Our plant-breeding station sows trial plots in strips, and manned tractors pack the soil beside them.
We need a small driverless, radio-controlled electric tractor on tracks, with a solar roof, to carry seed and tow a plot seeder.

1. Volume is ten a year. It is a middle-priced product, repairable in an ordinary farm workshop.
2. It carries a 100 kg seed box, bolted down by four M8 on a 300 mm circle.
3. It tows a seeder 1.0 m wide: 800 N working pull, 1,870 N if the seeder snags, 250 N down on the hitch. The seeder's fork has an upright 20 mm pin, takes a bar up to 60 mm high centred 245 mm above ground, and must pitch 12 degrees either way.
4. Drive power is 3 kW in total, with at least 4.5 km/h. The electrical system is 51.2 V, to suit our chargers.
5. Laden and towing, it works steadily up 5 degrees and crosses short banks of 10 degrees. It stays put when parked on 10 degrees, in any direction.
6. It turns on the spot with a full seed box, seeder unhitched.
7. Mean ground pressure is at most 15 kPa, laden. The tracks leave the 1.0 m strip untouched, with 130 mm clearance above it.
8. It works seven hours on a charge at a fifth of full drive power. A sunny day adds at least one hour.
9. It lives outdoors in rain, dust and mud.
10. It fits our trailer: 2.5 m long, 1.85 m wide, 1.5 m high, 400 kg empty.
11. A hand stop is reachable on each side, 0.6 to 1.3 m up. A stop, or loss of the radio link, cuts the drives and sets the brakes. A dead tractor can be towed.
12. The roof structure stands a person leaning on it with 250 N.
13. Two people can lift out the battery, at most 60 kg.

**Design reasoning**

## What the field asks of the drives

I expect about 366 kg empty and calculate with 370, so 470 kg laden, or 4,610 N. Rolling resistance on soft soil is taken as 8%, or 369 N.

- Towing up 5 degrees: 800 + 369 + 402 = 1,570 N.
- Towing up 10 degrees: 800 + 369 + 801 = 1,970 N.
- Turning on the spot, with 0.9 side friction over 915 mm of contact: 0.9 × 4,610 × 0.915 / 4 = 949 Nm. Over a 1,416 mm track spacing that is 670 N a side; with rolling resistance, 855 N.

Each track gets a 1.5 kW, 4,500 rpm motor and a 60:1 reducer. At 86% efficiency, 3.2 Nm becomes 165 Nm at the sprocket. Its 22 teeth at 50.5 mm pitch give a 177 mm pitch radius, so each track pulls 934 N and both pull 1,870 N. The spot turn needs 855 × 0.177 = 151 Nm. The short bank slightly exceeds the rated pull and draws on the 268 Nm peak, which gives 3,030 N. At 75 rpm the tractor runs at 5.0 km/h.

## Main choices

| Question | Chosen | Alternative | Why it loses |
|---|---|---|---|
| Ground contact | four road wheel pairs a side, 915 mm long, belt 230 wide | three pairs, 610 mm | 4,860 N / (2 × 0.61 × 0.23) = 17 kPa, over the limit; four give 11.5 |
| Drive | right-angle reducer on the sprocket shaft, motor lengthwise | in-line gear and motor | reaches 272 mm inward on each side and leaves 320 mm of floor between drives; this leaves 570 |
| | | chain from a motor in the tub | an exposed chain needs guarding, oil and tensioning in dust |
| Battery | low in the nose | beside the seed box | see the next section |
| Solar roof | fixed, rising 5 degrees rearward | tilting | adds a joint and actuator, while one fixed module can supply the extra hour |

## Keeping the nose down

The tractor would rear about its last road wheels. The seed box sits 190 mm behind them (186 Nm), the hitch load 980 mm behind (245 Nm), and the pull acts 244 mm up (195 Nm). A 51 kg battery in the nose sits 742 mm ahead and holds down 371 Nm. Beside the seed box it would add 95 Nm to the rearing side.

Starting uphill on 10 degrees is the worst case in normal towing. I estimate 840 Nm rearing against 1,310 Nm holding, still to be tested. The controllers therefore limit starts to 0.5 m/s².

A snag at that moment is worse: it adds (1,870 - 800) N × 0.244 m = 261 Nm, which makes 1,100 Nm. Without ballast only 1,030 Nm would hold, and the nose would lift. So a solid steel flat, 920 × 200 × 20 mm and 29 kg, is welded between the nose struts. It lies 1,071 mm ahead of the last road wheels and 423 mm up, and on 10 degrees it adds 29 × 9.81 × (1.071 × cos 10° - 0.423 × sin 10°) = 279 Nm. That makes 1,310 Nm holding, 19% more than the snag needs.

## Hanging a track from the tub

A turned axle housing bridges the gap from tub to track and carries the shaft in two 6907 bearings. Half the laden weight, less the track's own 50 kg, acts 248 mm outside the mount: 1,815 N × 0.248 = 450 Nm. Two 60 × 40 × 3 posts over the floor rail take this at about 33 MPa. Spring pins between the M10 screws keep the track from pitching. A bent stay ties the pylon to the floor rail lower down.

The brake's 5 Nm becomes 300 Nm at the sprocket. On the 35 mm shaft that is 17.1 kN, or about 163 MPa on 35 × 3 mm of key flank. The reducer is rated at 350 Nm.

The sprocket is nylon, 25 mm thick. Its six M10 screws clamp on steel sleeves 0.3 mm longer, so creeping nylon cannot loosen them.

## Belt tension without anything fixed in the wrap

The rear idlers ride on a slide that telescopes from the track frame, 25 mm each way. An M10 jack screw pushes it and two M8 bolts lock it. With 380 N preload and 1,520 N peak pull, the belt runs at 1,900 N, which presses the slide inward with about 2.7 kN and lifts it with 1.9 kN.

This is the most stressed place. I estimate 340 MPa in the ramp's floor at full take-up, against S355's yield of 355. That is too thin for a load that recurs beside bolt holes: the ramp needs a thicker floor and a fatigue calculation before release. The first tractor must test it.

## Frame, roof and hitch

The frame is welded square and rectangular tube. A 250 N push at the head of a rear post, 0.92 m above its cable hole, gives about 100 MPa there if that post stands alone.

The drawbar is 40 × 40 × 2 tube. The hitch load puts 250 N × 585 mm = 146 Nm into its root, about 42 MPa without help from the braces. Even 3,030 N of peak pull gives only 20 MPa beside the hitch bush. The bush is flared from both sides, so the pin tilts 16 degrees.

The 12 mm deck carries the seed box on a round plate and four pillars. It spans 310 mm between cross members; a 300 mm strip alone would see about 5 MPa, and a spine supports it further.

## Materials and processes at ten a year

No piece justifies press tooling. Only the tyres, 240 a year, get a mould.

| Pieces | Material | Process and what it asks |
|---|---|---|
| Frame tubes, nose ballast | mild steel S235 | sawn and drilled; straight lengths, welded in a jig |
| Track beams, ramps, slides | structural steel S355 | as above; slots milled |
| Pylons, mount plates | structural steel S355 | laser; screw and pin holes drilled to match the housing |
| Axle housings | structural steel S355 | turned, then drilled |
| Shafts, sprocket hubs | steel C45 | turned, keyed |
| Cladding, battery tray | aluminium 5052-H32 | laser; bends only in tray and cover |
| Deck, rim | plywood | routed, varnished |
| Sprockets | PA6 | milled from plate |
| Wheel hubs, tyres | S235, natural rubber | turned; rubber vulcanised on |

Belts, motors, reducers, brakes, battery, controllers and solar module are bought.

## Power, stops and leads

The 51.2 V, 135 Ah battery feeds an 80 A fuse, isolator, contactor and two controllers. At a fifth of drive power I estimate a 750 W draw, so 90% of 6,912 Wh lasts 8.3 hours. One extra hour needs 750 Wh, or 94 W averaged over eight hours, from a 340 W module.

Two stop buttons and the receiver's stop relay lie in series with the contactor and brake-relay coils. Any of them cuts both drives and releases both spring brakes to close, without software. A latching hand lever frees each brake for towing, and opens its coil circuit so the controller refuses to drive.

Roof leads run inside the floor rails and rear posts, each a straight pull between grommets. Motor leads lie in cleats on the deck.

## Building and servicing it

The frame is welded and coated first. Axles and drives go in next, then deck, battery tray, roof and cladding. Track frames, sprockets and belts come last. The belt goes on with the tensioner slack and the outer wheels off.

Each wheel comes off with one shoulder screw. Once the side plate, battery tray and deck are out, the reducer comes off with the track still mounted. The battery lifts out after ten cover screws, two straps and its leads.

## Check against the brief

| Need | Verdict |
|---|---|
| 1 Cost, repair | not costed, so parts and hours must be priced before release; ordinary workshop processes |
| 2 Seed box | met: 100 kg, four M8 on 300 mm; deck at about 5 MPa, where birch plywood bears 30 or more |
| 3 Hitch | strength, height and tilt met: 42 MPa under 250 N, 12 MPa under 1,870 N, of S235's 235; bar 40 mm high, centred 244 mm up; pin tilts 16 degrees. A snag while climbing 10 degrees met by calculation: 1,100 Nm rearing against 1,310 holding; to be tested |
| 4 Power, speed, voltage | met: 3 kW, 5.0 km/h, 51.2 V |
| 5 Slopes | 5 degrees met: 1,570 of 1,870 N. 10 degrees to be tested for motor heat, grip and rearing. Parking met: brakes hold 3,390 N against 801; across the slope the belts need a friction of only 0.18 |
| 6 Spot turn | met by calculation: 151 of 165 Nm at an assumed side friction of 0.9, with the short 268 Nm peak in reserve; sticky soil to be tested |
| 7 Soil | met: 11.5 kPa, 1,186 mm between belts, 152 mm under the stays |
| 8 Run time | 8.3 hours by estimate; sun gain to be tested |
| 9 Weather | to be tested; gasketed battery cover, drains in tray and belly. Motors and slotted brakes stand in open bays and still need a specified sealing grade |
| 10 Trailer | size met: 2,193 × 1,646 × 1,355 mm; mass about 366 kg with the ballast, to be weighed |
| 11 Stops, towing | met: buttons at 1.0 m, hand brake release; a lost link opens the receiver's stop relay |
| 12 Leaning | met: about 100 MPa, where S235 yields at 235 |
| 13 Battery | met: 51 kg, two handles |

The weak spots are the ramp floor at full take-up and the rearing margin. The stays also cost 50 mm of clearance compared with the belly plate.

design.py (build123d, millimetres) builds the pieces and their assembly, and ends with product, the parts list, where each made piece names the folder of its shop programs. Its other words: bodies: what moves as one, the first standing still; joins: how the copies of a body hold; joints: a tree, each at 0 in the pose drawn; stops: copies that meet at the end of a range; couples: gears, screws, belts and cables; followers: pushed along until they touch; cables: drawn only; order: each copy with the way it comes from, and how far; show: about six seconds of the product at work; carries: the load of its use; yearly: how many are made in a year; spec: the ratings, loads, sizes and flows of such a product; drives: what moves each axis; tools: tool points with their payload. Part 1 of 4:

FILE: design.py
"""Solar tracked electric tractor. x across (+x is its left), y rearward from the nose plate, z up."""

import math
from dataclasses import dataclass

from build123d import *


X, Y, Z = Vector(1, 0, 0), Vector(0, 1, 0), Vector(0, 0, 1)
SIDES = (1, -1)  # left, right
BASE = (Align.CENTER, Align.CENTER, Align.MIN)
TOP = (Align.CENTER, Align.CENTER, Align.MAX)


def rising(angle):
    """The way rearward that rises at this angle."""
    return Vector(0, math.cos(math.radians(angle)), math.sin(math.radians(angle)))


def meet(point, way, plane):
    """Where a line meets a plane."""
    return point + way * ((plane.origin - point).dot(plane.z_dir) / way.dot(plane.z_dir))


def level(z):
    return Plane.XY.offset(z)


def sided(point, side):
    """A point or way of the left side, on either side."""
    x, y, z = point
    return Vector(side * x, y, z)


def ring(count, diameter, first=0):
    turns = [math.radians(first + 360 * k / count) for k in range(count)]
    return [(diameter / 2 * math.cos(t), diameter / 2 * math.sin(t)) for t in turns]


def corners(dx, dy):
    return [(sx * dx / 2, sy * dy / 2) for sx in SIDES for sy in SIDES]


# ---------------------------------------------------------------- fasteners
PITCH = {3: 0.5, 4: 0.7, 5: 0.8, 6: 1, 8: 1.25, 10: 1.5, 12: 1.75, 16: 2}
CLEAR = {3: 3.4, 4: 4.5, 5: 5.5, 6: 6.6, 8: 9, 10: 11, 12: 13}
BUTTON_HEAD = {4: (7.6, 2.2), 5: (9.5, 2.75), 6: (10.5, 3.3), 8: (14, 4.4), 10: (17.5, 5.5)}
HEXAGON = {8: (13, 5.3), 12: (18, 7.5)}
LOCK_NUT = {4: (7, 3.2, 5), 8: (13, 6.8, 9.2)}  # across flats, hexagon, height
SOCKET = {3: 2.5, 4: 2.5, 5: 3, 6: 4, 8: 5, 10: 6, 12: 10}
WASHER = {6: (18, 6.4, 1.6), 8: (16, 8.4, 1.6), 10: (20, 10.5, 2)}  # outside, bore, thickness; ISO 7093 for M6, ISO 7089 for the others
TAPPING_PILOT, TAPPING_CLEAR = 3.8, 6
WOOD_PILOT, WOOD_CLEAR, WOOD_HEAD = 2.8, 4.5, 8.4
SUNK_HEAD = 13.6  # countersink for ISO 10642 M6
CLINCH_HOLE = 8.7
CRUSH_SLEEVE, SLEEVE_HOLE = (16, 2.5, 40), 16.2  # tube, wall, length; an M8 screw floats 1.5 each way in it
RAIL_NUT = (7, 11.5)  # flush M5 rivet nut: hole and length
VENT, EDGE = 4, 0.5
EDGE_BREAK = 0.3  # round both faces of the cladding and of the carrier plate, before they are coated
DRAIN, BELLY_DRAIN, BEAM_DRAIN = 6, 10, 12

# ---------------------------------------------------------------- frame
POST, RAIL_HEIGHT = 40, 60
SQUARE = (POST, POST, 2, 4)  # EN 10219 hollow sections: depth, width, wall, corner radius
RAIL = (RAIL_HEIGHT, POST, 3, 6)
BEARER = (RAIL_HEIGHT, POST, 2, 4)
FRAME_HALF = 500
POST_X, INNER_X = FRAME_HALF - POST / 2, FRAME_HALF - POST
FRAME_BOTTOM = 204
FRAME_TOP, RAIL_Z = FRAME_BOTTOM + RAIL_HEIGHT, FRAME_BOTTOM + RAIL_HEIGHT / 2
FRAME_END = 1560
BEARER_Y = (236, 610, 1190)
DRIVE_BEARER_Y = (780, 1020)
SKIN = 3
KNEE_LOW, KNEE_HIGH = Vector(POST_X, SKIN + POST / 2, 555), Vector(POST_X, SKIN + POST / 2, 740)
STRUT_RAKE, FRONT_RAKE, REAR_RAKE, ROOF_PITCH = 30, 31, 11, 5
STRUT_WAY, FRONT_WAY, REAR_WAY = rising(STRUT_RAKE - 90), rising(90 - FRONT_RAKE), rising(90 - REAR_RAKE)
STRUT_OUT = rising(STRUT_RAKE + 180)
STRUT_FACE = Plane(sided(KNEE_LOW, 0) + STRUT_OUT * (POST / 2), x_dir=X, z_dir=STRUT_OUT)
REAR_FOOT = Vector(POST_X, 1500, FRAME_TOP)
ROOF = Plane((0, 235, 1122), x_dir=X, z_dir=rising(90 + ROOF_PITCH))  # the module's underside, from its front edge
ROOF_KNEE = meet(KNEE_HIGH, FRONT_WAY, ROOF.offset(-POST / 2))
REAR_HEAD = meet(REAR_FOOT, REAR_WAY, ROOF.offset(-POST))
ROOF_LENGTH = 1482
ROOF_TUBE_Y = (POST / 2, ROOF_LENGTH - 28)
NOSE_TUBE_Z = 600
NOSE_BALLAST, BALLAST_AT = (2 * INNER_X, 200, 20), (0, -150, -5)  # a solid flat between the nose struts, placed from their front face; it keeps the nose down if the seeder snags uphill
DRAWBAR_Z, DRAWBAR_END, HITCH_Y = FRAME_TOP - POST / 2, 2175, 2145
BRACE_FOOT_X, BRACE_MEET_Y = 400, 2085
HITCH_BUSH, HITCH_MOUTH, HITCH_THROAT = 35, 33, (22, 3)  # flared both ways, so that a 20 mm hitch pin tilts 16 degrees
BEACON_Y, BEACON_ARM_END, BEACON_PAD, BEACON_SCREWS, PAD = 1708, 1745, 104, 76, 3
GROMMET_HOLE, GROMMET_BORE, DUCT_LANE = 22, 16, 5  # each tube is one straight pull between two grommets
RAIL_GROMMET_Y, RAIL_OUTLET_Y, POST_INLET_Z, POST_OUTLET, ARM_HOLE_Y, ARM_HOLE = 330, 1440, 310, 45, 1600, 16
STOP_Z, RECEIVER_Y, AERIAL = 1000, 1520, (8, 190)  # a stop on the back of each rear post; the receiver under the beacon arm
CASE, CASE_EARS, CASE_SCREW_SPAN, SPIGOT = (40, 60, 28), (84, SKIN), 72, (10, 4)  # their cases, and a stop's cable spigot
MUSHROOM, STOP_STROKE = 40, 5

# ---------------------------------------------------------------- roof
PANEL_WIDTH, PANEL_LENGTH, PANEL_DEPTH = 1000, 1650, 35
RIM_WALL, RIM_LIP, RIM_FLANGE, RIM_SKIN, SEAL = 4, 12, 32, 1.5, (2, 0.8, 1)  # the seal: round the laminate's edge; on its faces, squeezed and free
GLASS, CELL_DEPTH, BACKSHEET = 3.2, 0.4, 1
CELL, CELL_GAP, STRING_GAP, CELL_ROWS, STRINGS, PANEL_SEAM = (158, 78), 1.5, 3, 10, 6, 16
RIM_WEB, RIM_FOOT = 9, 2  # the rim's wall below the laminate, and its flange's thickness
PANEL_SLOT, PANEL_SCREW_Y = (14, 9), [PANEL_LENGTH / 2 + y for y in (-500, 0, 500)]  # the module's own mounting slots
JUNCTION_Y, JUNCTION_BOX = 1370, (110, 90, 22)

# ---------------------------------------------------------------- cladding and deck
NOSE_HALF, NOSE_TOP, NOSE_BOTTOM, NOSE_SLOPE = 506, 781, 545, (14, 402)
LAMP_X, LAMP_Z, LAMP, LAMP_SCREWS, LAMP_SEAT, LAMP_HOLE = 400, 665, (92, 38, 9), 80, 6, 10
SIDE_TOP, SIDE_BOTTOM, SIDE_END, SIDE_SETBACK, SIDE_SLOT = 570, 214, 1572, 10, 93
BELLY, BELLY_HALF, BELLY_Y = 2, 479, (214, 1552)
DRAIN_X, TRAY_DRAIN_Y = 280, 140
DECK, DECK_HALF, DECK_FRONT = 12, 497, 594
DECK_TOP = FRAME_TOP + DECK
DRIVE_BAY = (285, 758, 1155)  # the deck's cut-out for a drive: inner x, front, rear
POST_NOTCH = (452, 1415)
ROUTER_CORNER = 8
BOARD, RIM_HALF, RIM_FRONT_Y, RIM_Y, RIM_HEIGHTS = 15, 195, 1155, (1150, 1535), (114, 104)
CARRIER_Y, CARRIER_D, CARRIER, CARRIER_TOP = 1355, 360, 6, 345
LOAD_BOLTS = (4, 300)  # the seed box is bolted down with M8
PILLAR_D, PILLAR_SQUARE, PILLAR_THREAD = 25, 170, 18
CLEAT, CLEAT_AT, CLEAT_SCREWS, LANE, MOTOR_CABLES = (84, 16, 16), (219, 885), 60, 16, (11, 6, 5)  # holds a drive's cables on the deck
PILLAR = CARRIER_TOP - CARRIER - DECK_TOP

# ---------------------------------------------------------------- tracks
TRACK_X = 708
BELT_WIDTH, BELT_BODY, TREAD, BELT_PITCH, BELT_LINKS, CORD = 230, 8, 16, 50.5, 60, 4
FIRST_LINK = 6  # from where the belt runs onto the sprocket
WINDOW, CLIP, CLIP_WALL = 32, (30, 21, 12), 1.5
GUIDE_X, GUIDE_LUG = 40.5, (16, 24, 15)
TREAD_ZIGZAG, TREAD_RIB = [(20, 6), (34, -6), (50, 7), (66, -6), (82, 7), (98, -6), (113, 5)], 11
WHEEL_D, WHEEL_WIDTH, WHEEL_X, RIM_D, TYRE_SHOULDER = 125, 36, 67, 85, 8
BEAD = (2, 6)  # height and width of the rim's ridge, on which the tyre is vulcanised
LOADED_R = 62  # the tyres give under the taut belt
WHEEL_Z = TREAD + BELT_BODY + LOADED_R
FIRST_WHEEL, WHEEL_STEP, ROAD_WHEELS = 250, 305, 4
BEAM = (50, 80, 4, 8)
BEAM_Z, BEAM_Y, RAMP_ANGLES, FRONT_REACH = WHEEL_Z + 7, (212, 1206), (25, 35), 124
BEAM_TOP = BEAM_Z + BEAM[0] / 2
FRONT_KNEE, REAR_KNEE = (Vector(0, y, BEAM_Z) for y in BEAM_Y)
FRONT_RAMP_WAY, REAR_RAMP_WAY = rising(180 - RAMP_ANGLES[0]), rising(RAMP_ANGLES[1])
RAMP_UP = rising(RAMP_ANGLES[1] + 90)
RAMP_OVERHANG, REAR_RAMP_LENGTH = 33, 106
# The rear idlers ride on a slide that telescopes out of the ramp, so that nothing fixed stands in the belt's wrap
SLIDE, SLIDE_REACH, TENSION_TRAVEL = (40, 70, 4, 8), (130, 24), (-25, 25)  # its section; its ends, below and above the idlers' axle
SLIDE_DROP = BEAM[0] / 2 - BEAM[2] - SLIDE[0] / 2  # it lies on the ramp's floor
BLOCK, BLOCK_REACH, SLOT_WIDTH = (30, 50, 46), 81.5, 8.4  # two M8 bolts draw this block down and squeeze the slide's floor on the ramp's
BLOCK_BOLTS = [(side * 16, 12) for side in SIDES]  # across and along the ramp, from the block's middle; abreast at the mouth, where the belt lifts the slide
JACK, JACK_SEAT, KEY_HOLE = (10, 80), (16.5, 3), 10  # the jack screw's head pushes the idler boss; a long key reaches it through a belt window, cap and boss
AXLE_D, AXLE_SEAT, AXLE_SHOULDER, AXLE_THREAD = 20, 19.96, 40, (16, 22)  # each wheel runs on a shoulder screw ISO 7379 20 x 40
WHEEL_BEARING = (20, 47, 14, 28.6)  # 6204: bore, outside, width, inner ring
BEARING_X = WHEEL_X - WHEEL_BEARING[2] / 2
WHEEL_SEAT = 46.98  # N7
BOSS_D, BOSS_END, BOSS_HOLE = 32, 28, 32.2
SHOULDER_END = BEARING_X + WHEEL_BEARING[2] - AXLE_SHOULDER
COUNTERBORE_END, THREAD_END = SHOULDER_END - 1.5, SHOULDER_END - AXLE_THREAD[1] - 4  # from the beam's middle
SEAT_DRILL, REAMER_LEAD = 19.8, 0.5  # the shoulder's seat lies under the boss's weld, so it is drilled out and reamed H7 after welding
THREAD_START = COUNTERBORE_END - REAMER_LEAD - 0.3 * (SEAT_DRILL - AXLE_THREAD[0])
DISH_D, WEB, WHEEL_BORE, WEB_HOLES = 75, (-10, 12), 41, (6, 61, 8)
CIRCLIP = (49.5, 1.75, 1.85)  # DIN 472 for a 47 bore: groove, ring thickness, groove width
AXLE_Y, AXLE_Z = 900, 314
TEETH, SPROCKET, TOOTH = 22, 25, (21, 9, 16)  # a tooth's root, tip and height
SPROCKET_R = TEETH * BELT_PITCH / (2 * math.pi) - CORD
TOOTH_FILLET, SPROCKET_SCREWS = 4.5, (6, 100)
SPROCKET_SLEEVE, SPROCKET_HOLE = (16, 2.5, SPROCKET + 0.3), 16.1  # the screws clamp steel, not nylon

# ---------------------------------------------------------------- drives
PLATE, PYLON = 10, 10
MOUNT_X, MOUNT_WIDTH, MOUNT_TOP = INNER_X - PLATE, 172, 386
MOUNT_POST, MOUNT_POST_Y = 110, 102  # two posts, as wide as the floor rail, lead the plate's moment into the rail's side walls
MOUNT_CIRCLE, MOUNT_PIN_ANGLE = 116, 15  # M10 screws and spring pins, all clear of the weld along the rail
HOUSING_SCREWS = ring(6, MOUNT_CIRCLE, -30)[:5]  # into the steel flange: they hold the track with the reducer off
REDUCER_HOLES = ring(6, MOUNT_CIRCLE)
REDUCER_SCREWS = REDUCER_HOLES[:4]
MOUNT_PINS = ring(2, MOUNT_CIRCLE, MOUNT_PIN_ANGLE) + ring(2, MOUNT_CIRCLE, -MOUNT_PIN_ANGLE)
FLANGE_D, FLANGE, PILOT_D, PILOT = 140, 18, 80, 3
HOUSING_X, PYLON_X = MOUNT_X - FLANGE, 670
HOUSING_D, WAIST_D, WAIST, HOUSING_BORE = 90, 76, (504, 636), 48
PYLON_SCREWS, PYLON_R, PYLON_FOOT = (6, 74), 70, (690, 1020)
PIN, PIN_DEPTH = (8, 24), 16  # spring pins ISO 8752 between the screws locate the track frame and keep it from pitching
PYLON_PINS = ring(2, PYLON_SCREWS[1], 30) + ring(2, PYLON_SCREWS[1], 150)
SHAFT_BEARING, SHAFT_BALL = (35, 55, 10, 41.4), 5.5  # 6907
HOUSING_SEAT = 55.015  # H7: the outer rings slide in, and keep the bearings' clearance
END_PLAY, FLOAT = 0.1, 2  # the outer bearing locates the shaft, between shoulder and pylon; the inner one floats
INNER_BEARING_X = HOUSING_X + 4
SHAFT_CLIP = (33, 1.5, 1.6)  # DIN 471 for a 35 shaft: groove, ring thickness, groove width
SHAFT_D, SHAFT_SEAT, SHAFT_SLIP, SHAFT_MIDDLE, SHAFT_THREAD = 35, 35.01, 34.95, 42, 28  # k5 under the bearings, f7 in hub and reducer
KEY, KEY_SEAT, KEY_DEPTH, KEYWAY_TOP = (10, 8, 45), 9.97, 5, 20.8  # DIN 6885 A; P9 in the shaft
REDUCER_WIDTH, REDUCER_D, MOTOR_RISE = 120, 170, 25
REDUCER_X = HOUSING_X - REDUCER_WIDTH / 2
HUB_BOSS, HUB_NOSE, HUB_SPACER, HUB_FLANGE, HUB_FLANGE_D, END_WASHER = 62, 4, 12, 12, 125, (46, 6)
SPROCKET_BORE, SPACER_BORE = HUB_BOSS + 0.4, SHAFT_D + 0.1
HUB_X = TRACK_X + SPROCKET / 2
SHAFT_X = (HOUSING_X - REDUCER_WIDTH - 1, HUB_X + HUB_FLANGE - 1)  # proud of the reducer, which is free on it; short of the hub, which is clamped
KEY_X = (REDUCER_X, PYLON_X + HUB_SPACER + 1 + KEY[2] / 2)
MOTOR_Y = (88, 102, 116, 195, 221, 240)  # from the sprocket's axis: reducer flange, shield, can, brake, brake cover, end
MOTOR_D, SHIELD_D, BRAKE_D, TIE_CIRCLE = 128, 154, 160, 137
MOTOR_SHAFT, MOTOR_FLAT, JOURNAL, ROTOR_D = 14, 5.5, 20, 76
MOTOR_PLUG_Y, BRAKE_PLUG_Y = (140, 170), 208
RATIO, MOTOR_TORQUE, MOTOR_RPM, EFFICIENCY = 60, (3.2, 5.2), 4500, 0.86
LEVER, LEVER_TURN = (70, 16, 5), 60  # the brake's hand release, for towing a dead tractor
STAY, STAY_Z, STAY_Y, STAY_END, STAY_BOLTS, STAY_RADIUS = (50, 6), 177, (640, 830), 55, 24, 9
CLAMP, LUG, STAY_HOLE = (48, 26, 4), 6, 12  # the stay's wide holes take up the weldments' scatter

# ---------------------------------------------------------------- battery box (sealed above, drained below) and electrics
TRAY, TRAY_HALF, TRAY_FLOOR, TRAY_TOP, TRAY_FLANGE = 3, 440, FRAME_BOTTOM + 11, 453, 30
SHIM = WASHER[8][2]  # washers, chosen to suit, fill the gap between tray and bearers
TRAY_Y = (BEARER_Y[0] + POST / 2 + SHIM, BEARER_Y[1] - POST / 2 - SHIM)
TRAY_MID = sum(TRAY_Y) / 2
TRAY_BOLT_X, TRAY_BOLT_Z = 200, 242
COVER, COVER_HALF, COVER_Y, COVER_SKIRT, COVER_HOLE = 2, 448, (176, 626), 22, 7.5
COVER_RADIUS, COVER_RELIEF = 3, 1
GASKET, GASKET_ROOM, GASKET_WIDTH = 3, 2, (14, 24)  # free and squeezed; on the tray's ends and on its flanges
COVER_Z = TRAY_TOP + GASKET_ROOM
BATTERY, BATTERY_POSTS, BATTERY_POST_Z = (500, 298, 230), (322, 413), 400
STRAP, STRAP_FOOT, STRAP_Y, STRAP_SCREW_X = (30, 2), 34, (353, 493), 272
STRAP_PAD, PAD_ROOM, PAD_X = (60, 30, 6), 4, 205
BUFFER, BUFFER_Z = (340, 30, 12), 238  # they leave the battery 1.4 of play a side
FRONT_LANE, REAR_LANE = (y + way * (TRAY + BUFFER[2] / 2) for y, way in zip(TRAY_Y, SIDES))  # leads pass the battery along the walls, over the buffers
GRIP, GRIP_BAR, GRIP_X = (70, 104, 45), (20, 14), 170  # its two sunk handles
ON_FLOOR = Plane((0, 0, TRAY_FLOOR), x_dir=X, z_dir=Z)
IN_FRONT = Plane((0, TRAY_Y[0] + TRAY, 0), x_dir=X, z_dir=Y)
BEHIND = Plane((0, TRAY_Y[1], 0), x_dir=X, z_dir=Y)
UNIT_THREAD, STUD = 8, 14


@dataclass(frozen=True)
class Device:
    """A bought electrical unit: its size, its M5 holes, and its terminals (x, y, diameter) on top."""

    size: tuple
    screws: list
    terminals: list


FUSE = Device((56, 110, 26), [(0, -45), (0, 45)], [(12, -25, 8), (12, 25, 8), *((-18, y, 5) for y in (-39, -13, 13, 39))])
CONTACTOR = Device((48, 84, 64), [(0, -34), (0, 34)], [(0, -13, 8), (0, 13, 8), (14, 0, 6)])
BUSBAR = Device((60, 192, 21), [(0, -64), (0, 64)], [(x, 32 * k - 80, 8) for x in (15, -15) for k in range(6)])
CHARGER = Device((130, 90, 40), corners(110, 70), [(x, 20, 7) for x in (-50, -35, -10, 15)])
CONVERTER = Device((76, 56, 28), [(-28, 0), (28, 0)], [(x, 0, 7) for x in (-25, 0, 25)])
CONTROLLER = Device((190, 100, 50), corners(170, 80), [(-60, -25, 8), (-30, -25, 8), (-25, 30, 16), (0, 30, 9), (25, 30, 9)])
BOOT, BOOT_COLLAR = (20, 28), (16, 6)  # covers each of its battery studs
BRAKE_RELAY = Device((76, 50, 30), [(-26, -14), (26, -14)], [(x, 12, 9) for x in (27, -27, 9, -9)])
ENCLOSURE, ENCLOSURE_WALL, ENCLOSURE_LID, BOSS = Device((120, 170, 48), corners(60, 146), []), 3, 8, 9
LID_SCREWS = corners(106, 156)
PCB, PCB_SCREWS, PCB_HOLE = (96, 110, 1.6), corners(86, 100), 3.2
PCB_Z = ENCLOSURE_WALL + BOSS
FRONT_PLUGS = {"supply": -33, "right lamp": -24, "left lamp": -15, "right stop": -5, "left stop": 5, "beacon": 14, "receiver": 28.5}
REAR_PLUGS = {"contactor": -32, "brake relay": -21, "right drive": 9.5, "left drive": 27.5}
PLUG_Z, ENTRY = PCB_Z + PCB[2] + 3.5, 6.5
FUSE_AT = ON_FLOOR.shift_origin((-317, 347, TRAY_FLOOR))
CONTACTOR_AT = ON_FLOOR.shift_origin((-316, 490, TRAY_FLOOR))
BUSBAR_AT = ON_FLOOR.shift_origin((-395, 461, TRAY_FLOOR))
ENCLOSURE_AT = ON_FLOOR.shift_origin((360, 435, TRAY_FLOOR))
CHARGER_AT = IN_FRONT.shift_origin(IN_FRONT.origin + (-365, 0, 392))
CONVERTER_AT = IN_FRONT.shift_origin(IN_FRONT.origin + (-365, 0, 305))
CONTROLLER_AT = [BEHIND.shift_origin(BEHIND.origin + (side * 170, 0, 375)) for side in SIDES]
RELAY_AT = BEHIND.shift_origin(BEHIND.origin + (0, 0, 395))
UNITS = [(FUSE, FUSE_AT), (CONTACTOR, CONTACTOR_AT), (BUSBAR, BUSBAR_AT), (ENCLOSURE, ENCLOSURE_AT), (CHARGER, CHARGER_AT),
         (CONVERTER, CONVERTER_AT), *((CONTROLLER, at) for at in CONTROLLER_AT), (BRAKE_RELAY, RELAY_AT)]
PANEL_HOLE, NECK = 22.3, (22, 1.5)  # IEC 60947-5-1 mounting hole, and the thread that passes it
ISOLATOR, ISOLATOR_STUDS, KEY_REACH, DEVICE_DEPTH, DEVICE_TABS = (56, 56, 38), 28, 46, 36, 11
ISOLATOR_AT, SOCKET_AT = (BEHIND.origin + (x, 0, 400) for x in (-330, 330))
POST_BACK = rising(-REAR_RAKE)
STOP_AT = [Plane(sided(meet(REAR_FOOT, REAR_WAY, level(STOP_Z)), side) + POST_BACK * POST / 2, x_dir=X, z_dir=POST_BACK) for side in SIDES]
RECEIVER_AT = Plane(ROOF.from_local_coords((0, RECEIVER_Y, -POST)), x_dir=X, z_dir=-ROOF.z_dir)
BUSH_HOLE, BUSH_WAYS = 50, corners(30, 14)
BUSH_AT = [BEHIND.origin + (side * 395, -TRAY / 2, 320) for side in SIDES]
LAMP_GROMMET_AT = IN_FRONT.origin + (358, -TRAY / 2, 310)

# ---------------------------------------------------------------- screws: where the head bears, and the way it faces
NOSE_SCREWS = [(Vector(side * POST_X, 0, z), -Y) for side in SIDES for z in (578, 718)]
SLOPE_SCREWS = [(STRUT_FACE.from_local_coords((side * POST_X, -down, SKIN)), STRUT_OUT) for side in SIDES for down in (75, 290)]
RAIL_SPOTS = [Vector(0, y, RAIL_Z) for y in (240, 500, 760, 1060, 1300, 1490)]
POST_SPOTS = [sided(meet(REAR_FOOT, REAR_WAY, level(z)), 0) for z in (400, 540)]
STRUT_SPOTS = [STRUT_FACE.from_local_coords((0, -down, -POST / 2 - 3)) for down in (45, 240)]
RAIL_SCREWS, SIDE_SCREWS = ([(spot + X * side * (FRAME_HALF + SKIN), X * side) for side in SIDES for spot in row] for row in (RAIL_SPOTS + POST_SPOTS, STRUT_SPOTS))
CASE_SCREWS = [(at.from_local_coords((0, side * CASE_SCREW_SPAN / 2, SKIN)), at.z_dir) for at in (*STOP_AT, RECEIVER_AT) for side in SIDES]
BELLY_SCREWS = [(Vector(x, y, FRAME_BOTTOM - BELLY), -Z) for y in (BEARER_Y[0], DRIVE_BEARER_Y[0], BEARER_Y[2], FRAME_END - POST / 2) for x in (-430, 0, 430)]
DECK_SCREWS = [(Vector(x, y, DECK_TOP), Z) for y in (BEARER_Y[1], BEARER_Y[2], FRAME_END - POST / 2) for x in (-400, 400)]
COVER_SCREWS = [(Vector(x, y, COVER_Z + COVER), Z) for y in (TRAY_Y[0] - 20, TRAY_Y[1] + 20) for x in range(-420, 421, 210)]
TRAY_BOLTS = [(Vector(side * TRAY_BOLT_X, y + way * TRAY, TRAY_BOLT_Z), Y * way) for y, way in zip(TRAY_Y, SIDES) for side in SIDES]
UNIT_SCREWS = [(at.from_local_coords((x, y, -TRAY)), -at.z_dir) for unit, at in UNITS for x, y in unit.screws]
STRAP_SCREWS = [(Vector(side * STRAP_SCREW_X, y, TRAY_FLOOR + STRAP[1]), Z) for y in STRAP_Y for side in SIDES]
PANEL_SCREWS = [(ROOF.from_local_coords((side * POST_X, y, -POST)), -ROOF.z_dir) for side in SIDES for y in PANEL_SCREW_Y]
PILLAR_SPOTS = [Vector(x, CARRIER_Y + y, 0) for x, y in corners(PILLAR_SQUARE, PILLAR_SQUARE)]
RIM_FRONT_SPOTS = [Vector(x, RIM_FRONT_Y + BOARD / 2, FRAME_TOP) for x in (-130, 0, 130)]
RIM_SIDE_SPOTS = [Vector(side * (RIM_HALF + BOARD / 2), sum(RIM_Y) / 2 + y, FRAME_TOP) for side in SIDES for y in (-150, -50, 50, 150)]
CORNER_SCREWS = [(Vector(side * (RIM_HALF + BOARD), RIM_FRONT_Y + BOARD / 2, DECK_TOP + z), X * side) for side in SIDES for z in (40, 85)]
CLEAT_SPOTS = [Vector(side * CLEAT_AT[0] + x, CLEAT_AT[1], DECK_TOP + CLEAT[1]) for side in SIDES for x, _ in ring(2, CLEAT_SCREWS)]
RIM_PILOT = 31
STAY_X = (FRAME_HALF - STAY[1] / 2, PYLON_X - STAY[1] / 2)
STAY_SPOTS = [Vector(x, y, STAY_Z + dz) for x, y in zip(STAY_X, STAY_Y) for dz in (-STAY_BOLTS / 2, STAY_BOLTS / 2)]


# ---------------------------------------------------------------- the belt's path
def belt_wheels(reach):
    """The wheels that the belt wraps, as (centre, radius), with the rear idler so far up its ramp."""
    road = [Vector(0, FIRST_WHEEL + k * WHEEL_STEP, WHEEL_Z) for k in (0, ROAD_WHEELS - 1)]
    small = [FRONT_KNEE + FRONT_RAMP_WAY * FRONT_REACH, *road, REAR_KNEE + REAR_RAMP_WAY * reach - RAMP_UP * SLIDE_DROP]
    return [(Vector(0, AXLE_Y, AXLE_Z), SPROCKET_R), *((centre, LOADED_R) for centre in small)]


def belt_wraps(reach):
    """For each wheel: centre, radius, the angle at which the belt runs on, its wrap, and the straight that follows."""
    wheels = belt_wheels(reach)
    leaves, straights = [], []
    for (a, ra), (b, rb) in zip(wheels, wheels[1:] + wheels[:1]):
        gap = b - a
        leaves.append(math.degrees(math.atan2(gap.Z, gap.Y) - math.acos((ra - rb) / gap.length)))
        straights.append(math.sqrt(gap.length**2 - (ra - rb) ** 2))
    return [(*wheel, leaves[k - 1], (leaves[k] - leaves[k - 1]) % 360, straights[k]) for k, wheel in enumerate(wheels)]


def taut_reach():
    """How far up its ramp the rear idler stands when the belt is taut."""
    low, high = 80, 220
    while high - low > 1e-6:
        reach = (low + high) / 2
        length = sum(math.radians(wrap) * (r + CORD) + straight for _, r, _, wrap, straight in belt_wraps(reach))
        low, high = (reach, high) if length < BELT_LINKS * BELT_PITCH else (low, reach)
    return low


def belt_links():
    """A plane on the belt's inner face at each clip, z outward."""
    planes, along = [], FIRST_LINK
    for centre, r, start, wrap, straight in WRAPS:
        arc = math.radians(wrap) * (r + CORD)
        while along < arc + straight and len(planes) < BELT_LINKS:
            angle = start + wrap * min(along / arc, 1)
            planes.append(Plane(centre + rising(angle) * r + rising(angle + 90) * max(along - arc, 0), x_dir=X, z_dir=rising(angle)))
            along += BELT_PITCH
        along -= arc + straight
    return planes


REAR_REACH = taut_reach()
WRAPS = belt_wraps(REAR_REACH)
FRONT_IDLER, REAR_IDLER = WRAPS[1][0], WRAPS[4][0]
FIXED_AXLES = [FRONT_IDLER, *(Vector(0, FIRST_WHEEL + k * WHEEL_STEP, WHEEL_Z) for k in range(ROAD_WHEELS))]
AXLES = [*FIXED_AXLES, REAR_IDLER]
FRONT_RAMP_END = FRONT_IDLER + FRONT_RAMP_WAY * RAMP_OVERHANG
BLOCK_AT = Plane(REAR_KNEE + REAR_RAMP_WAY * BLOCK_REACH - RAMP_UP * SLIDE_DROP, x_dir=RAMP_UP, z_dir=REAR_RAMP_WAY)  # on the slide's axis
BLOCK_BASE = SLIDE[2] - SLIDE[0] / 2
SLIDE_BOLTS = [BLOCK_AT.from_local_coords((BLOCK_BASE - SLIDE[2] - BEAM[2], across, along)) for across, along in BLOCK_BOLTS]  # under the ramp


# ---------------------------------------------------------------- tubes and folded sheets
@dataclass(frozen=True)
class Tube:
    """A sawn hollow section: its axis, the way of its depth, the normals of its end cuts, and its holes as (mouth, way in, diameter, depth)."""

    section: tuple
    start: Vector
    end: Vector
    deep: Vector
    cuts: tuple = (None, None)
    holes: tuple = ()

    @property
    def plane(self):
        way = (self.end - self.start).normalized()
        return Plane(self.start, x_dir=self.deep - way * self.deep.dot(way), z_dir=way)

    @property
    def length(self):
        return (self.end - self.start).length

    @property
    def own_cuts(self):
        normals = [Z if cut is None else own_way(self.plane, cut) for cut in self.cuts]
        return [n * math.copysign(1, n.Z) for n in normals]

    @property
    def own_holes(self):
        return own_holes(self.plane, self.holes)


@dataclass(frozen=True)
class Fold:
    """Folded sheet: its middle line in the plane's x and z, its width along the plane's y, and its holes."""

    plane: Plane
    line: list
    width: float
    thickness: float
    radius: float
    holes: list


def own_way(plane, way):
    return Vector(way.dot(plane.x_dir), way.dot(plane.y_dir), way.dot(plane.z_dir)).normalized()


def own_holes(plane, holes):
    return [(plane.to_local_coords(at), own_way(plane, way), d, depth) for at, way, d, depth in holes]


def pilots(screws, through, where):
    """Pilot holes in a tube's wall for those tapping screws whose heads lie where stated."""
    return [(at - way * through, -way, TAPPING_PILOT, 5) for at, way in screws if where(at)]


def nut_holes(screws):
    """Holes for the rivet nuts under these screws."""
    return [(at - way * SKIN, -way, RAIL_NUT[0], 8) for at, way in screws]


def vent(start, end, depth):
    return ((start + end) / 2 - Z * depth / 2, Z, VENT, 5)


def cross_tube(section, y, z, *holes):
    return Tube(section, Vector(-INNER_X, y, z), Vector(INNER_X, y, z), Z, holes=holes)


def under(y):
    """Pilot holes for the belly plate and the deck in the cross member at y."""
    return pilots(BELLY_SCREWS, BELLY, lambda at: at.Y == y) + pilots(DECK_SCREWS, DECK, lambda at: at.Y == y)


def roof_tube(y):
    ends = [ROOF.from_local_coords((x, y, -POST / 2)) for x in (-INNER_X, INNER_X)]
    return Tube(SQUARE, *ends, ROOF.z_dir, holes=[(ROOF.from_local_coords((0, y, -POST)), ROOF.z_dir, VENT, 5)])


def axle_holes(axles, width=BEAM[1]):
    return [(axle + X * width / 2, -X, BOSS_HOLE, width) for axle in axles]


TRAY_HOLES = [(at - way * (TRAY + SHIM), -way, SLEEVE_HOLE, POST) for at, way in TRAY_BOLTS]
RAIL_GROMMET_AT = Vector(INNER_X, RAIL_GROMMET_Y, RAIL_Z)
RAIL_OUTLET_AT = Vector(POST_X, RAIL_OUTLET_Y, FRAME_TOP)
POST_INLET_AT = meet(REAR_FOOT, REAR_WAY, level(POST_INLET_Z)) - POST_BACK * POST / 2
POST_OUTLET_AT = REAR_HEAD - REAR_WAY * POST_OUTLET - X * POST / 2
CORNER = Vector(POST_X, FRAME_END - POST / 2, RAIL_Z)
FLOOR_RAIL = Tube(RAIL, meet(CORNER, Y, STRUT_FACE), CORNER, Z, (STRUT_OUT, Y - X), [
    *nut_holes(RAIL_SCREWS[: len(RAIL_SPOTS)]), (RAIL_GROMMET_AT, X, GROMMET_HOLE, 10), (RAIL_OUTLET_AT, -Z, GROMMET_HOLE, 10),
    (Vector(BELLY_HALF + DRAIN, RAIL_OUTLET_Y, FRAME_BOTTOM), Z, DRAIN, 5)])
REAR_BEARER = Tube(BEARER, sided(CORNER, -1), CORNER, Z, (X + Y, Y - X), under(CORNER.Y))
FRONT_BEARER = cross_tube(BEARER, BEARER_Y[0], RAIL_Z, *under(BEARER_Y[0]), *TRAY_HOLES[:2])
MIDDLE_BEARER = cross_tube(BEARER, BEARER_Y[1], RAIL_Z, *under(BEARER_Y[1]), *TRAY_HOLES[2:])
DECK_BEARER = cross_tube(BEARER, BEARER_Y[2], RAIL_Z, *under(BEARER_Y[2]))
DRIVE_BEARER = cross_tube(SQUARE, DRIVE_BEARER_Y[0], FRAME_BOTTOM + POST / 2, *under(DRIVE_BEARER_Y[0]))
SPINE_ENDS = [Vector(0, y, DRAWBAR_Z) for y in (BEARER_Y[2] + POST / 2, FRAME_END - POST)]
SPINE = Tube(SQUARE, *SPINE_ENDS, Z, holes=[vent(*SPINE_ENDS, POST)])
DRAWBAR = Tube(SQUARE, Vector(0, FRAME_END, DRAWBAR_Z), Vector(0, DRAWBAR_END, DRAWBAR_Z), Z, holes=[(Vector(0, HITCH_Y, FRAME_TOP), -Z, HITCH_BUSH + 0.2, POST)])
BRACE_FOOT = Vector(BRACE_FOOT_X, FRAME_END, DRAWBAR_Z)
BRACE_HEAD = meet(BRACE_FOOT, Vector(0, BRACE_MEET_Y, DRAWBAR_Z) - BRACE_FOOT, Plane.YZ.offset(POST / 2))
BRACE = Tube(SQUARE, BRACE_FOOT, BRACE_HEAD, X, (Y, X), [vent(BRACE_FOOT, BRACE_HEAD, POST)])
NOSE_STRUT = Tube(SQUARE, KNEE_LOW, meet(KNEE_LOW, STRUT_WAY, level(FRAME_TOP)), Y, (STRUT_WAY - Z, Z), [
    *pilots(SLOPE_SCREWS, SKIN, lambda at: at.X > 0), *pilots(SIDE_SCREWS, SKIN, lambda at: at.X > 0)])
NOSE_POST = Tube(SQUARE, KNEE_LOW, KNEE_HIGH, Y, (Z - STRUT_WAY, Z + FRONT_WAY), pilots(NOSE_SCREWS, SKIN, lambda at: at.X > 0))
NOSE_TUBE = cross_tube(SQUARE, KNEE_LOW.Y, NOSE_TUBE_Z, (Vector(0, KNEE_LOW.Y, NOSE_TUBE_Z - POST / 2), Z, VENT, 5))
FRONT_POST = Tube(SQUARE, KNEE_HIGH, ROOF_KNEE, Y, (Z + FRONT_WAY, FRONT_WAY + ROOF.y_dir))
REAR_POST = Tube(SQUARE, REAR_FOOT, REAR_HEAD, Y, (Z, ROOF.z_dir), [
    *nut_holes((spot + X * (FRAME_HALF + SKIN), X) for spot in POST_SPOTS), *nut_holes(CASE_SCREWS[:2]), (STOP_AT[0].origin, -POST_BACK, SPIGOT[0] + 0.5, 8),
    (POST_INLET_AT, POST_BACK, GROMMET_HOLE, 10), (POST_OUTLET_AT, X, GROMMET_HOLE, 10), (REAR_FOOT + REAR_WAY * 12 + POST_BACK * POST / 2, -POST_BACK, VENT, 5)])
MOUNT_POST_FOOT = Vector(POST_X, AXLE_Y, FRAME_TOP)
MOUNT_POST_TUBE = Tube(RAIL, MOUNT_POST_FOOT, MOUNT_POST_FOOT + Z * MOUNT_POST, Y, holes=[(MOUNT_POST_FOOT + (0, RAIL_HEIGHT / 2, 10), -Y, VENT, 5)])
ROOF_RAIL = Tube(SQUARE, ROOF_KNEE, ROOF.from_local_coords((POST_X, ROOF_LENGTH, -POST / 2)), Z, (FRONT_WAY + ROOF.y_dir, None),
                 [(at, -way, SLEEVE_HOLE, POST) for at, way in PANEL_SCREWS if at.X > 0])
ROOF_TUBES = [roof_tube(y) for y in ROOF_TUBE_Y]
ARM_INLET_AT = ROOF.from_local_coords((0, ARM_HOLE_Y, -POST))
BEACON_ARM = Tube(SQUARE, *(ROOF.from_local_coords((0, y, -POST / 2)) for y in (ROOF_TUBE_Y[1] + POST / 2, BEACON_ARM_END)), Z, holes=[
    (ARM_INLET_AT, ROOF.z_dir, GROMMET_HOLE, 8), (ROOF.from_local_coords((0, BEACON_Y, 0)), -ROOF.z_dir, ARM_HOLE, 8), *nut_holes(CASE_SCREWS[4:])])
# The axle bosses dam the beam's floor, so each bay between them has its own drain
BEAM_DRAINS = [BEAM_Y[0] + BEAM_DRAIN, *(FIRST_WHEEL + (k + 0.5) * WHEEL_STEP for k in range(ROAD_WHEELS - 1)), BEAM_Y[1] - BEAM_DRAIN]
TRACK_BEAM = Tube(BEAM, FRONT_KNEE, REAR_KNEE, Z, (Y - FRONT_RAMP_WAY, Y + REAR_RAMP_WAY), [
    *axle_holes(FIXED_AXLES[1:]), *((Vector(0, y, BEAM_TOP - BEAM[0]), Z, BEAM_DRAIN, 5) for y in BEAM_DRAINS)])
FRONT_RAMP = Tube(BEAM, FRONT_KNEE, FRONT_RAMP_END, Z, (Y - FRONT_RAMP_WAY, None), axle_holes([FRONT_IDLER]))
REAR_RAMP = Tube(BEAM, REAR_KNEE, REAR_KNEE + REAR_RAMP_WAY * REAR_RAMP_LENGTH, Z, (Y + REAR_RAMP_WAY, None), [(at, RAMP_UP, SLOT_WIDTH, 5) for at in SLIDE_BOLTS])
TENSION_SLIDE = Tube(SLIDE, REAR_IDLER - REAR_RAMP_WAY * SLIDE_REACH[0], REAR_IDLER + REAR_RAMP_WAY * SLIDE_REACH[1], Z, holes=axle_holes([REAR_IDLER], SLIDE[1]))
SLOTS = [tuple(TENSION_SLIDE.plane.to_local_coords(at))[1:] for at in SLIDE_BOLTS]  # their middles, across and along the slide
SLOT_LENGTH = TENSION_TRAVEL[1] - TENSION_TRAVEL[0]


def hat(inner_half, height, foot, thickness):
    """The middle line of a hat section that stands on its feet."""
    x, low = inner_half + thickness / 2, thickness / 2
    return [(-inner_half - foot, low), (-x, low), (-x, height + low), (x, height + low), (x, low), (inner_half + foot, low)]


def through(screws, d, thickness):
    return [(at, -way, d, thickness) for at, way in screws]


TRAY_FOLD = Fold(Plane((0, TRAY_MID, TRAY_TOP), x_dir=Y, z_dir=-Z), hat(TRAY_Y[1] - TRAY_MID - TRAY, TRAY_TOP - TRAY_FLOOR, TRAY_FLANGE + TRAY, TRAY), 2 * TRAY_HALF, TRAY, 4, [
    *through(TRAY_BOLTS, CLEAR[8], TRAY), *through(UNIT_SCREWS, CLEAR[5], TRAY),
    *((at - Z * (COVER + GASKET_ROOM), -Z, CLINCH_HOLE, TRAY) for at, _ in COVER_SCREWS), *((at - Z * STRAP[1], -Z, CLINCH_HOLE, TRAY) for at, _ in STRAP_SCREWS),
    *((at, -Y, PANEL_HOLE, TRAY) for at in (ISOLATOR_AT, SOCKET_AT)), *((Vector(x, TRAY_MID + y, TRAY_FLOOR), -Z, DRAIN, TRAY) for x, y in corners(2 * DRAIN_X, 2 * TRAY_DRAIN_Y)),
    *((at + Y * TRAY / 2, -Y, BUSH_HOLE, TRAY) for at in BUSH_AT), (LAMP_GROMMET_AT + Y * TRAY / 2, -Y, GROMMET_HOLE, TRAY)])
COVER_AT = Vector(0, sum(COVER_Y) / 2, COVER_Z + COVER / 2)
COVER_SPANS = (COVER_HALF, COVER_Y[1] - COVER_AT.Y)
# The cover is a pan: a channel along x and one along y, with a relief at each corner.
COVER_FOLDS = [Fold(Plane(COVER_AT, x_dir=way, z_dir=Z), [(-half, -COVER_SKIRT), (-half, 0), (half, 0), (half, -COVER_SKIRT)],
                    2 * (other - COVER / 2 - COVER_RADIUS - COVER_RELIEF), COVER, COVER_RADIUS, through(COVER_SCREWS, COVER_HOLE, COVER))
               for way, half, other in zip((X, Y), COVER_SPANS, COVER_SPANS[::-1])]
STRAP_FOLD = Fold(Plane((0, STRAP_Y[0], TRAY_FLOOR)), hat(BATTERY[0] / 2 + 0.5, BATTERY[2] + PAD_ROOM, STRAP_FOOT, STRAP[1]), *STRAP, 3, through(STRAP_SCREWS[:2], CLEAR[6], STRAP[1]))
STAY_STEP, STAY_SPAN = STAY_X[1] - STAY_X[0], STAY_Y[1] - STAY_Y[0]
STAY_FOLD = Fold(Plane((STAY_X[0], STAY_Y[0], STAY_Z), x_dir=Y, z_dir=X), [(-18, 0), (STAY_END - 18, 0), (STAY_SPAN - STAY_END + 18, STAY_STEP), (STAY_SPAN + 18, STAY_STEP)],
                 *STAY, STAY_RADIUS, [(at + X * STAY[1] / 2, -X, STAY_HOLE, STAY[1]) for at in STAY_SPOTS])


# ================================================================ features
def drill(holes):
    """Cuts holes (mouth, way in, diameter, depth) in the part being built."""
    for at, way, d, depth in holes:
        with Locations(Plane(at - way, z_dir=way)):
            Cylinder(d / 2, depth + 2, align=BASE, mode=Mode.SUBTRACT)


def disc(d, low, high, plane=Plane.XY, mode=Mode.ADD):
    """Adds or cuts a round step between two heights above a plane."""
    with Locations(plane.offset(low)):
        Cylinder(d / 2, high - low, align=BASE, mode=mode)


def captive_stem(top, play=0, mode=Mode.ADD, stroke=0):
    """Adds the collared stem of a bought unit's handle, below this height, or cuts the room in which it turns or slides."""
    disc(12 + 2 * play, top - 10, top, mode=mode)
    disc(16 + 2 * play, top - 13 - play - stroke, top - 10 + play, mode=mode)


def half_section(points):
    """The sketch for a turned piece, from (diameter, z)."""
    with BuildSketch(Plane.XZ) as sketch:
        Polygon(*((d / 2, z) for d, z in points), align=None)
    return sketch.sketch


def sawn(tube):
    depth, width, wall, corner = tube.section
    with BuildPart() as part:
        with BuildSketch(Plane.XY.offset(-2 * depth)):
            RectangleRounded(depth, width, corner)
            RectangleRounded(depth - 2 * wall, width - 2 * wall, corner - wall, mode=Mode.SUBTRACT)
        extrude(amount=tube.length + 4 * depth)
        split(bisect_by=Plane((0, 0, 0), z_dir=tube.own_cuts[0]), keep=Keep.TOP)
        split(bisect_by=Plane((0, 0, tube.length), z_dir=tube.own_cuts[1]), keep=Keep.BOTTOM)
        drill(tube.own_holes)
    return part.part


def mirrored(piece):
    with BuildPart() as part:
        add(piece)
        mirror(about=Plane.XZ, mode=Mode.REPLACE)
    return part.part


def folded(fold):
    points = [Vector(*p) for p in fold.line]
    ways = [(b - a).normalized() for a, b in zip(points, points[1:])]
    lefts = [Z.cross(way) for way in ways]
    steps = [lefts[0], *((a + b) / (1 + a.dot(b)) for a, b in zip(lefts, lefts[1:])), lefts[-1]]
    turns = [math.copysign(1, a.cross(b).Z) for a, b in zip(ways, ways[1:])]
    faces = {hand: [p + step * hand * fold.thickness / 2 for p, step in zip(points, steps)] for hand in SIDES}
    with BuildSketch() as profile:
        Polygon(*faces[-1], *faces[1][::-1], align=None)
        for hand in SIDES:
            for corner, turn in zip(faces[hand][1:], turns):
                fillet(profile.vertices().sort_by_distance(corner)[0], fold.radius + (0 if turn == hand else fold.thickness))
    with BuildPart() as part:
        extrude(Plane.XZ * profile.sketch, amount=fold.width / 2, both=True)
        drill(own_holes(fold.plane, fold.holes))
    return part.part


def spots(plane, screws):
    """Where screws pass through a plate that lies on this plane."""
    return [tuple(plane.to_local_coords(at))[:2] for at, _ in screws]


# ================================================================ welded frame
def make_left_floor_rail():
    return sawn(FLOOR_RAIL)


def make_right_floor_rail():
    return mirrored(make_left_floor_rail())


def make_front_bearer():
    return sawn(FRONT_BEARER)


def make_middle_bearer():
    return sawn(MIDDLE_BEARER)


def make_drive_bearer():
    return sawn(DRIVE_BEARER)


def make_deck_bearer():
    return sawn(DECK_BEARER)


def make_rear_bearer():
    return sawn(REAR_BEARER)


def make_spine():
    return sawn(SPINE)


def make_drawbar():
    return sawn(DRAWBAR)


def make_left_brace():
    return sawn(BRACE)


def make_right_brace():
    return mirrored(make_left_brace())


def make_left_nose_strut():
    return sawn(NOSE_STRUT)


def make_right_nose_strut():
    return mirrored(make_left_nose_strut())


def make_nose_post():
    return sawn(NOSE_POST)


def make_nose_tube():
    return sawn(NOSE_TUBE)


def make_nose_ballast():
    with BuildPart() as part:
        Box(*NOSE_BALLAST, align=TOP)
    return part.part


def make_front_post():
    return sawn(FRONT_POST)


def make_left_rear_post():
    return sawn(REAR_POST)


def make_right_rear_post():
    return mirrored(make_left_rear_post())


def make_left_roof_rail():
    return sawn(ROOF_RAIL)


def make_right_roof_rail():
    return mirrored(make_left_roof_rail())


def make_roof_tube():
    return sawn(ROOF_TUBES[0])


def make_beacon_arm():
    return sawn(BEACON_ARM)


def make_beacon_pad():
    with BuildPart() as part:
        with BuildSketch():
            Circle(BEACON_PAD / 2)
            Circle(ARM_HOLE / 2, mode=Mode.SUBTRACT)
            with Locations(*ring(2, BEACON_SCREWS)):
                Circle(CLEAR[5] / 2, mode=Mode.SUBTRACT)
        extrude(amount=PAD)
    return part.part


def bush(outside, bore, length):
    with BuildPart() as part:
        with BuildSketch():
            Circle(outside / 2)
            Circle(bore / 2, mode=Mode.SUBTRACT)
        extrude(amount=length)
        chamfer(part.edges().filter_by(GeomType.CIRCLE), EDGE)
    return part.part


def sleeve(d, wall, length):
    with BuildPart() as part:
        Cylinder(d / 2, length, align=BASE)
        Hole(d / 2 - wall)
    return part.part


def make_crush_sleeve():
    return sleeve(*CRUSH_SLEEVE)


def hitch_flare():
    """The upper half of the hitch's bore, from its mouth to its middle."""
    return [(HITCH_MOUTH, POST), (HITCH_THROAT[0], (POST + HITCH_THROAT[1]) / 2)]


def make_hitch_bush():
    upper = [(HITCH_BUSH, POST), *hitch_flare()]
    with BuildPart() as part:
        revolve(half_section([*upper, *((d, POST - z) for d, z in upper[::-1])]), Axis.Z)
    return part.part

def make_mount_plate():
    """About the sprocket's axis; y is up."""
    low, high = FRAME_BOTTOM + 8 - AXLE_Z, MOUNT_TOP - AXLE_Z
    with BuildPart() as part:
        with BuildSketch() as outline:
            with Locations((0, (low + high) / 2)):
                Rectangle(MOUNT_WIDTH, high - low)
            fillet(outline.vertices(), 8)
            Circle((HOUSING_D + 0.6) / 2, mode=Mode.SUBTRACT)
        extrude(amount=PLATE)
        with Locations(*HOUSING_SCREWS, *REDUCER_SCREWS):
            Hole(CLEAR[10] / 2)
        with Locations(*MOUNT_PINS):
            Hole(PIN[0] / 2)
    return part.part


def make_mount_post():
    return sawn(MOUNT_POST_TUBE)


def make_stay_lug():
    """Hangs under the floor rail; its origin lies between the two bolts."""
    with BuildPart() as part:
        with BuildSketch() as outline:
            with Locations((0, FRAME_BOTTOM - STAY_Z)):
                Rectangle(60, FRAME_BOTTOM - STAY_Z + STAY[0] / 2, align=(Align.CENTER, Align.MAX))
            fillet(outline.vertices().group_by(Axis.Y)[0], 10)
            with GridLocations(0, STAY_BOLTS, 1, 2):
                Circle(CLEAR[8] / 2, mode=Mode.SUBTRACT)
        extrude(amount=LUG)
    return part.part


def make_tube_plug(section):
    depth, width, wall, corner = section
    inside = (depth - 2 * wall, width - 2 * wall)
    with BuildPart() as part:
        with BuildSketch():
            RectangleRounded(depth, width, corner)
        extrude(amount=3)
        chamfer(part.edges().group_by(Axis.Z)[-1], 1)
        with BuildSketch():
            RectangleRounded(*(size - 3 for size in inside), 2)
            Rectangle(*(size - 7 for size in inside), mode=Mode.SUBTRACT)
        extrude(amount=-11)
        with BuildSketch(*(level(z) for z in (-3, -6, -9))):
            RectangleRounded(*(size + 0.04 for size in inside), corner - wall)
            Rectangle(*(size - 7 for size in inside), mode=Mode.SUBTRACT)
        extrude(amount=-1)
    return part.part


# ================================================================ cladding, battery box and deck
NOSE_PLANE = Plane((0, SKIN, NOSE_BOTTOM), x_dir=X, z_dir=-Y)
SIDE_PLANE = Plane((FRAME_HALF, AXLE_Y, AXLE_Z), x_dir=Y, z_dir=X)
TRAY_END_PLANE = Plane((TRAY_HALF, TRAY_MID, TRAY_FLOOR - TRAY), x_dir=Y, z_dir=X)
BELLY_PLANE = level(FRAME_BOTTOM - BELLY)
RIM_FRONT_PLANE = Plane((0, RIM_FRONT_Y + BOARD, DECK_TOP), x_dir=X, z_dir=-Y)
RIM_SIDE_PLANE = Plane((RIM_HALF, sum(RIM_Y) / 2, DECK_TOP), x_dir=Y, z_dir=X)
RIM_FRONT_HOLES = own_holes(RIM_FRONT_PLANE, [(at + Z * DECK, Z, WOOD_PILOT, RIM_PILOT) for at in RIM_FRONT_SPOTS]
                            + [(at - way * BOARD, -way, WOOD_PILOT, RIM_PILOT) for at, way in CORNER_SCREWS])
RIM_SIDE_HOLES = own_holes(RIM_SIDE_PLANE, [(at + Z * DECK, Z, WOOD_PILOT, RIM_PILOT) for at in RIM_SIDE_SPOTS if at.X > 0] + through(CORNER_SCREWS[:2], WOOD_CLEAR, BOARD))
DECK_SUNK = [(at.X, at.Y) for at in RIM_FRONT_SPOTS + RIM_SIDE_SPOTS]


def make_upper_nose_plate():
    with BuildPart() as part:
        with BuildSketch():
            RectangleRounded(2 * NOSE_HALF, NOSE_TOP - NOSE_BOTTOM, 2, align=(Align.CENTER, Align.MIN))
            with Locations(*spots(NOSE_PLANE, NOSE_SCREWS)):
                Circle(TAPPING_CLEAR / 2, mode=Mode.SUBTRACT)
            with Locations(*((side * LAMP_X, LAMP_Z - NOSE_BOTTOM) for side in SIDES)):
                Circle(LAMP_HOLE / 2, mode=Mode.SUBTRACT)
                with GridLocations(LAMP_SCREWS, 0, 2, 1):
                    Circle(CLEAR[4] / 2, mode=Mode.SUBTRACT)
        extrude(amount=SKIN)
    return part.part


def make_lower_nose_plate():
    with BuildPart() as part:
        with BuildSketch():
            with Locations((0, -sum(NOSE_SLOPE) / 2)):
                RectangleRounded(2 * NOSE_HALF, NOSE_SLOPE[1] - NOSE_SLOPE[0], 2)
            with Locations(*spots(STRUT_FACE, SLOPE_SCREWS)):
                Circle(TAPPING_CLEAR / 2, mode=Mode.SUBTRACT)
        extrude(amount=SKIN)
    return part.part


def make_side_plate():
    """About the sprocket's axis; its front edge follows the nose strut."""
    edge = STRUT_FACE.offset(-SIDE_SETBACK)
    foot, knee = meet(Z * SIDE_BOTTOM, Y, edge), meet(Y * (SKIN + SIDE_SETBACK), Z, edge)
    points = [(foot.Y, foot.Z), (SIDE_END, SIDE_BOTTOM), (SIDE_END, SIDE_TOP), (knee.Y, SIDE_TOP), (knee.Y, knee.Z)]
    with BuildPart() as part:
        with BuildSketch() as outline:
            Polygon(*((y - AXLE_Y, z - AXLE_Z) for y, z in points), align=None)
            Circle(SIDE_SLOT / 2, mode=Mode.SUBTRACT)
            Rectangle(SIDE_SLOT, AXLE_Z, align=(Align.CENTER, Align.MAX), mode=Mode.SUBTRACT)  # it lifts off the axle housing
            fillet([v for v in outline.vertices() if Vector(v).length > SIDE_SLOT], 2)
            with Locations(*spots(SIDE_PLANE, ((spot, X) for spot in RAIL_SPOTS + POST_SPOTS + STRUT_SPOTS))):
                Circle(TAPPING_CLEAR / 2, mode=Mode.SUBTRACT)
        extrude(amount=SKIN)
    return part.part


def make_belly_plate():
    """Each bay between two cross members drains."""
    members = sorted((*BEARER_Y, *DRIVE_BEARER_Y, CORNER.Y))
    with BuildPart() as part:
        with BuildSketch():
            with Locations((0, sum(BELLY_Y) / 2)):
                RectangleRounded(2 * BELLY_HALF, BELLY_Y[1] - BELLY_Y[0], 5)
            with Locations(*spots(BELLY_PLANE, BELLY_SCREWS)):
                Circle(TAPPING_CLEAR / 2, mode=Mode.SUBTRACT)
            with Locations(*((side * DRAIN_X, (front + rear) / 2) for side in SIDES for front, rear in zip(members, members[1:]))):
                Circle(BELLY_DRAIN / 2, mode=Mode.SUBTRACT)
        extrude(amount=BELLY)
    return part.part


def make_battery_tray():
    return folded(TRAY_FOLD)


def make_tray_end():
    """Closes the tray; its origin lies at the middle of the floor's underside."""
    half, height = TRAY_Y[1] - TRAY_MID, TRAY_TOP - TRAY_FLOOR + TRAY
    edge = [(half, 0), (half, height - 20), (half + 12, height - 8), (half + 12, height)]
    with BuildPart() as part:
        with BuildSketch():
            Polygon(*edge, *((-x, y) for x, y in edge[::-1]), align=None)
            with Locations((RAIL_GROMMET_Y - TRAY_MID, RAIL_Z - TRAY_END_PLANE.origin.Z)):
                Circle(GROMMET_HOLE / 2, mode=Mode.SUBTRACT)
        extrude(amount=TRAY)
    return part.part


def make_battery_cover():
    channels = [Pos(-COVER_AT) * fold.plane.location * folded(fold) for fold in COVER_FOLDS]
    with BuildPart() as part:
        add(channels)
    return part.part


def make_cover_gasket():
    """About the tray's middle; it lies on both flanges and both ends, and the cover's screws pass through it."""
    length, width = 2 * (TRAY_HALF + TRAY), TRAY_Y[1] - TRAY_Y[0] + 2 * TRAY_FLANGE - 2
    with BuildPart() as part:
        with BuildSketch():
            RectangleRounded(length, width, 4)
            RectangleRounded(length - 2 * GASKET_WIDTH[0], width - 2 * GASKET_WIDTH[1], 4, mode=Mode.SUBTRACT)
            with Locations(*((at.X, at.Y - TRAY_MID) for at, _ in COVER_SCREWS)):
                Circle(CLEAR[6] / 2, mode=Mode.SUBTRACT)
        extrude(amount=GASKET)
    return part.part


def make_battery_strap():
    return folded(STRAP_FOLD)


def deck_outline():
    bay_x, bay_front, bay_rear = DRIVE_BAY
    left = [(DECK_HALF, DECK_FRONT), (DECK_HALF, bay_front), (bay_x, bay_front), (bay_x, bay_rear), (DECK_HALF, bay_rear),
            (DECK_HALF, POST_NOTCH[1]), POST_NOTCH, (POST_NOTCH[0], FRAME_END)]
    with BuildSketch() as outline:
        Polygon(*left, *((-x, y) for x, y in left[::-1]), align=None)
        fillet(outline.vertices(), ROUTER_CORNER)
    return outline.sketch


def make_deck():
    with BuildPart() as part:
        extrude(deck_outline(), amount=DECK)
        with Locations(*spots(Plane.XY, DECK_SCREWS)):
            Hole(TAPPING_CLEAR / 2)
        with Locations(*PILLAR_SPOTS):
            Hole(CLEAR[6] / 2)
        with Locations(*((at.X, at.Y) for at in CLEAT_SPOTS)):
            Hole(WOOD_PILOT / 2)
        with Locations(*(Plane((x, y, 0), z_dir=-Z) for x, y in DECK_SUNK)):
            CounterSinkHole(WOOD_CLEAR / 2, WOOD_HEAD / 2, counter_sink_angle=90)
    return part.part


def cleat_outline():
    with BuildSketch() as outline:
        Rectangle(*CLEAT[:2], align=(Align.CENTER, Align.MIN))
        for n, d in enumerate(MOTOR_CABLES):
            with Locations((LANE * (1 - n), 0)):
                SlotOverall(2 * d, d, rotation=90, mode=Mode.SUBTRACT)
    return outline.sketch


def make_cable_cleat():
    with BuildPart() as part:
        extrude(cleat_outline(), amount=CLEAT[2])
        with Locations(*(Plane((x, CLEAT[1], CLEAT[2] / 2), z_dir=Y) for x, _ in ring(2, CLEAT_SCREWS))):
            CounterSinkHole(WOOD_CLEAR / 2, WOOD_HEAD / 2, counter_sink_angle=90)
    return part.part


def rim_outline(length, height):
    with BuildSketch() as outline:
        Rectangle(length, height, align=(Align.CENTER, Align.MIN))
    return outline.sketch


def make_rim_front():
    with BuildPart() as part:
        extrude(rim_outline(2 * RIM_HALF, RIM_HEIGHTS[0]), amount=BOARD)
        drill(RIM_FRONT_HOLES)
    return part.part


def make_rim_side():
    with BuildPart() as part:
        extrude(rim_outline(RIM_Y[1] - RIM_Y[0], RIM_HEIGHTS[1]), amount=BOARD)
        drill(RIM_SIDE_HOLES)
    return part.part
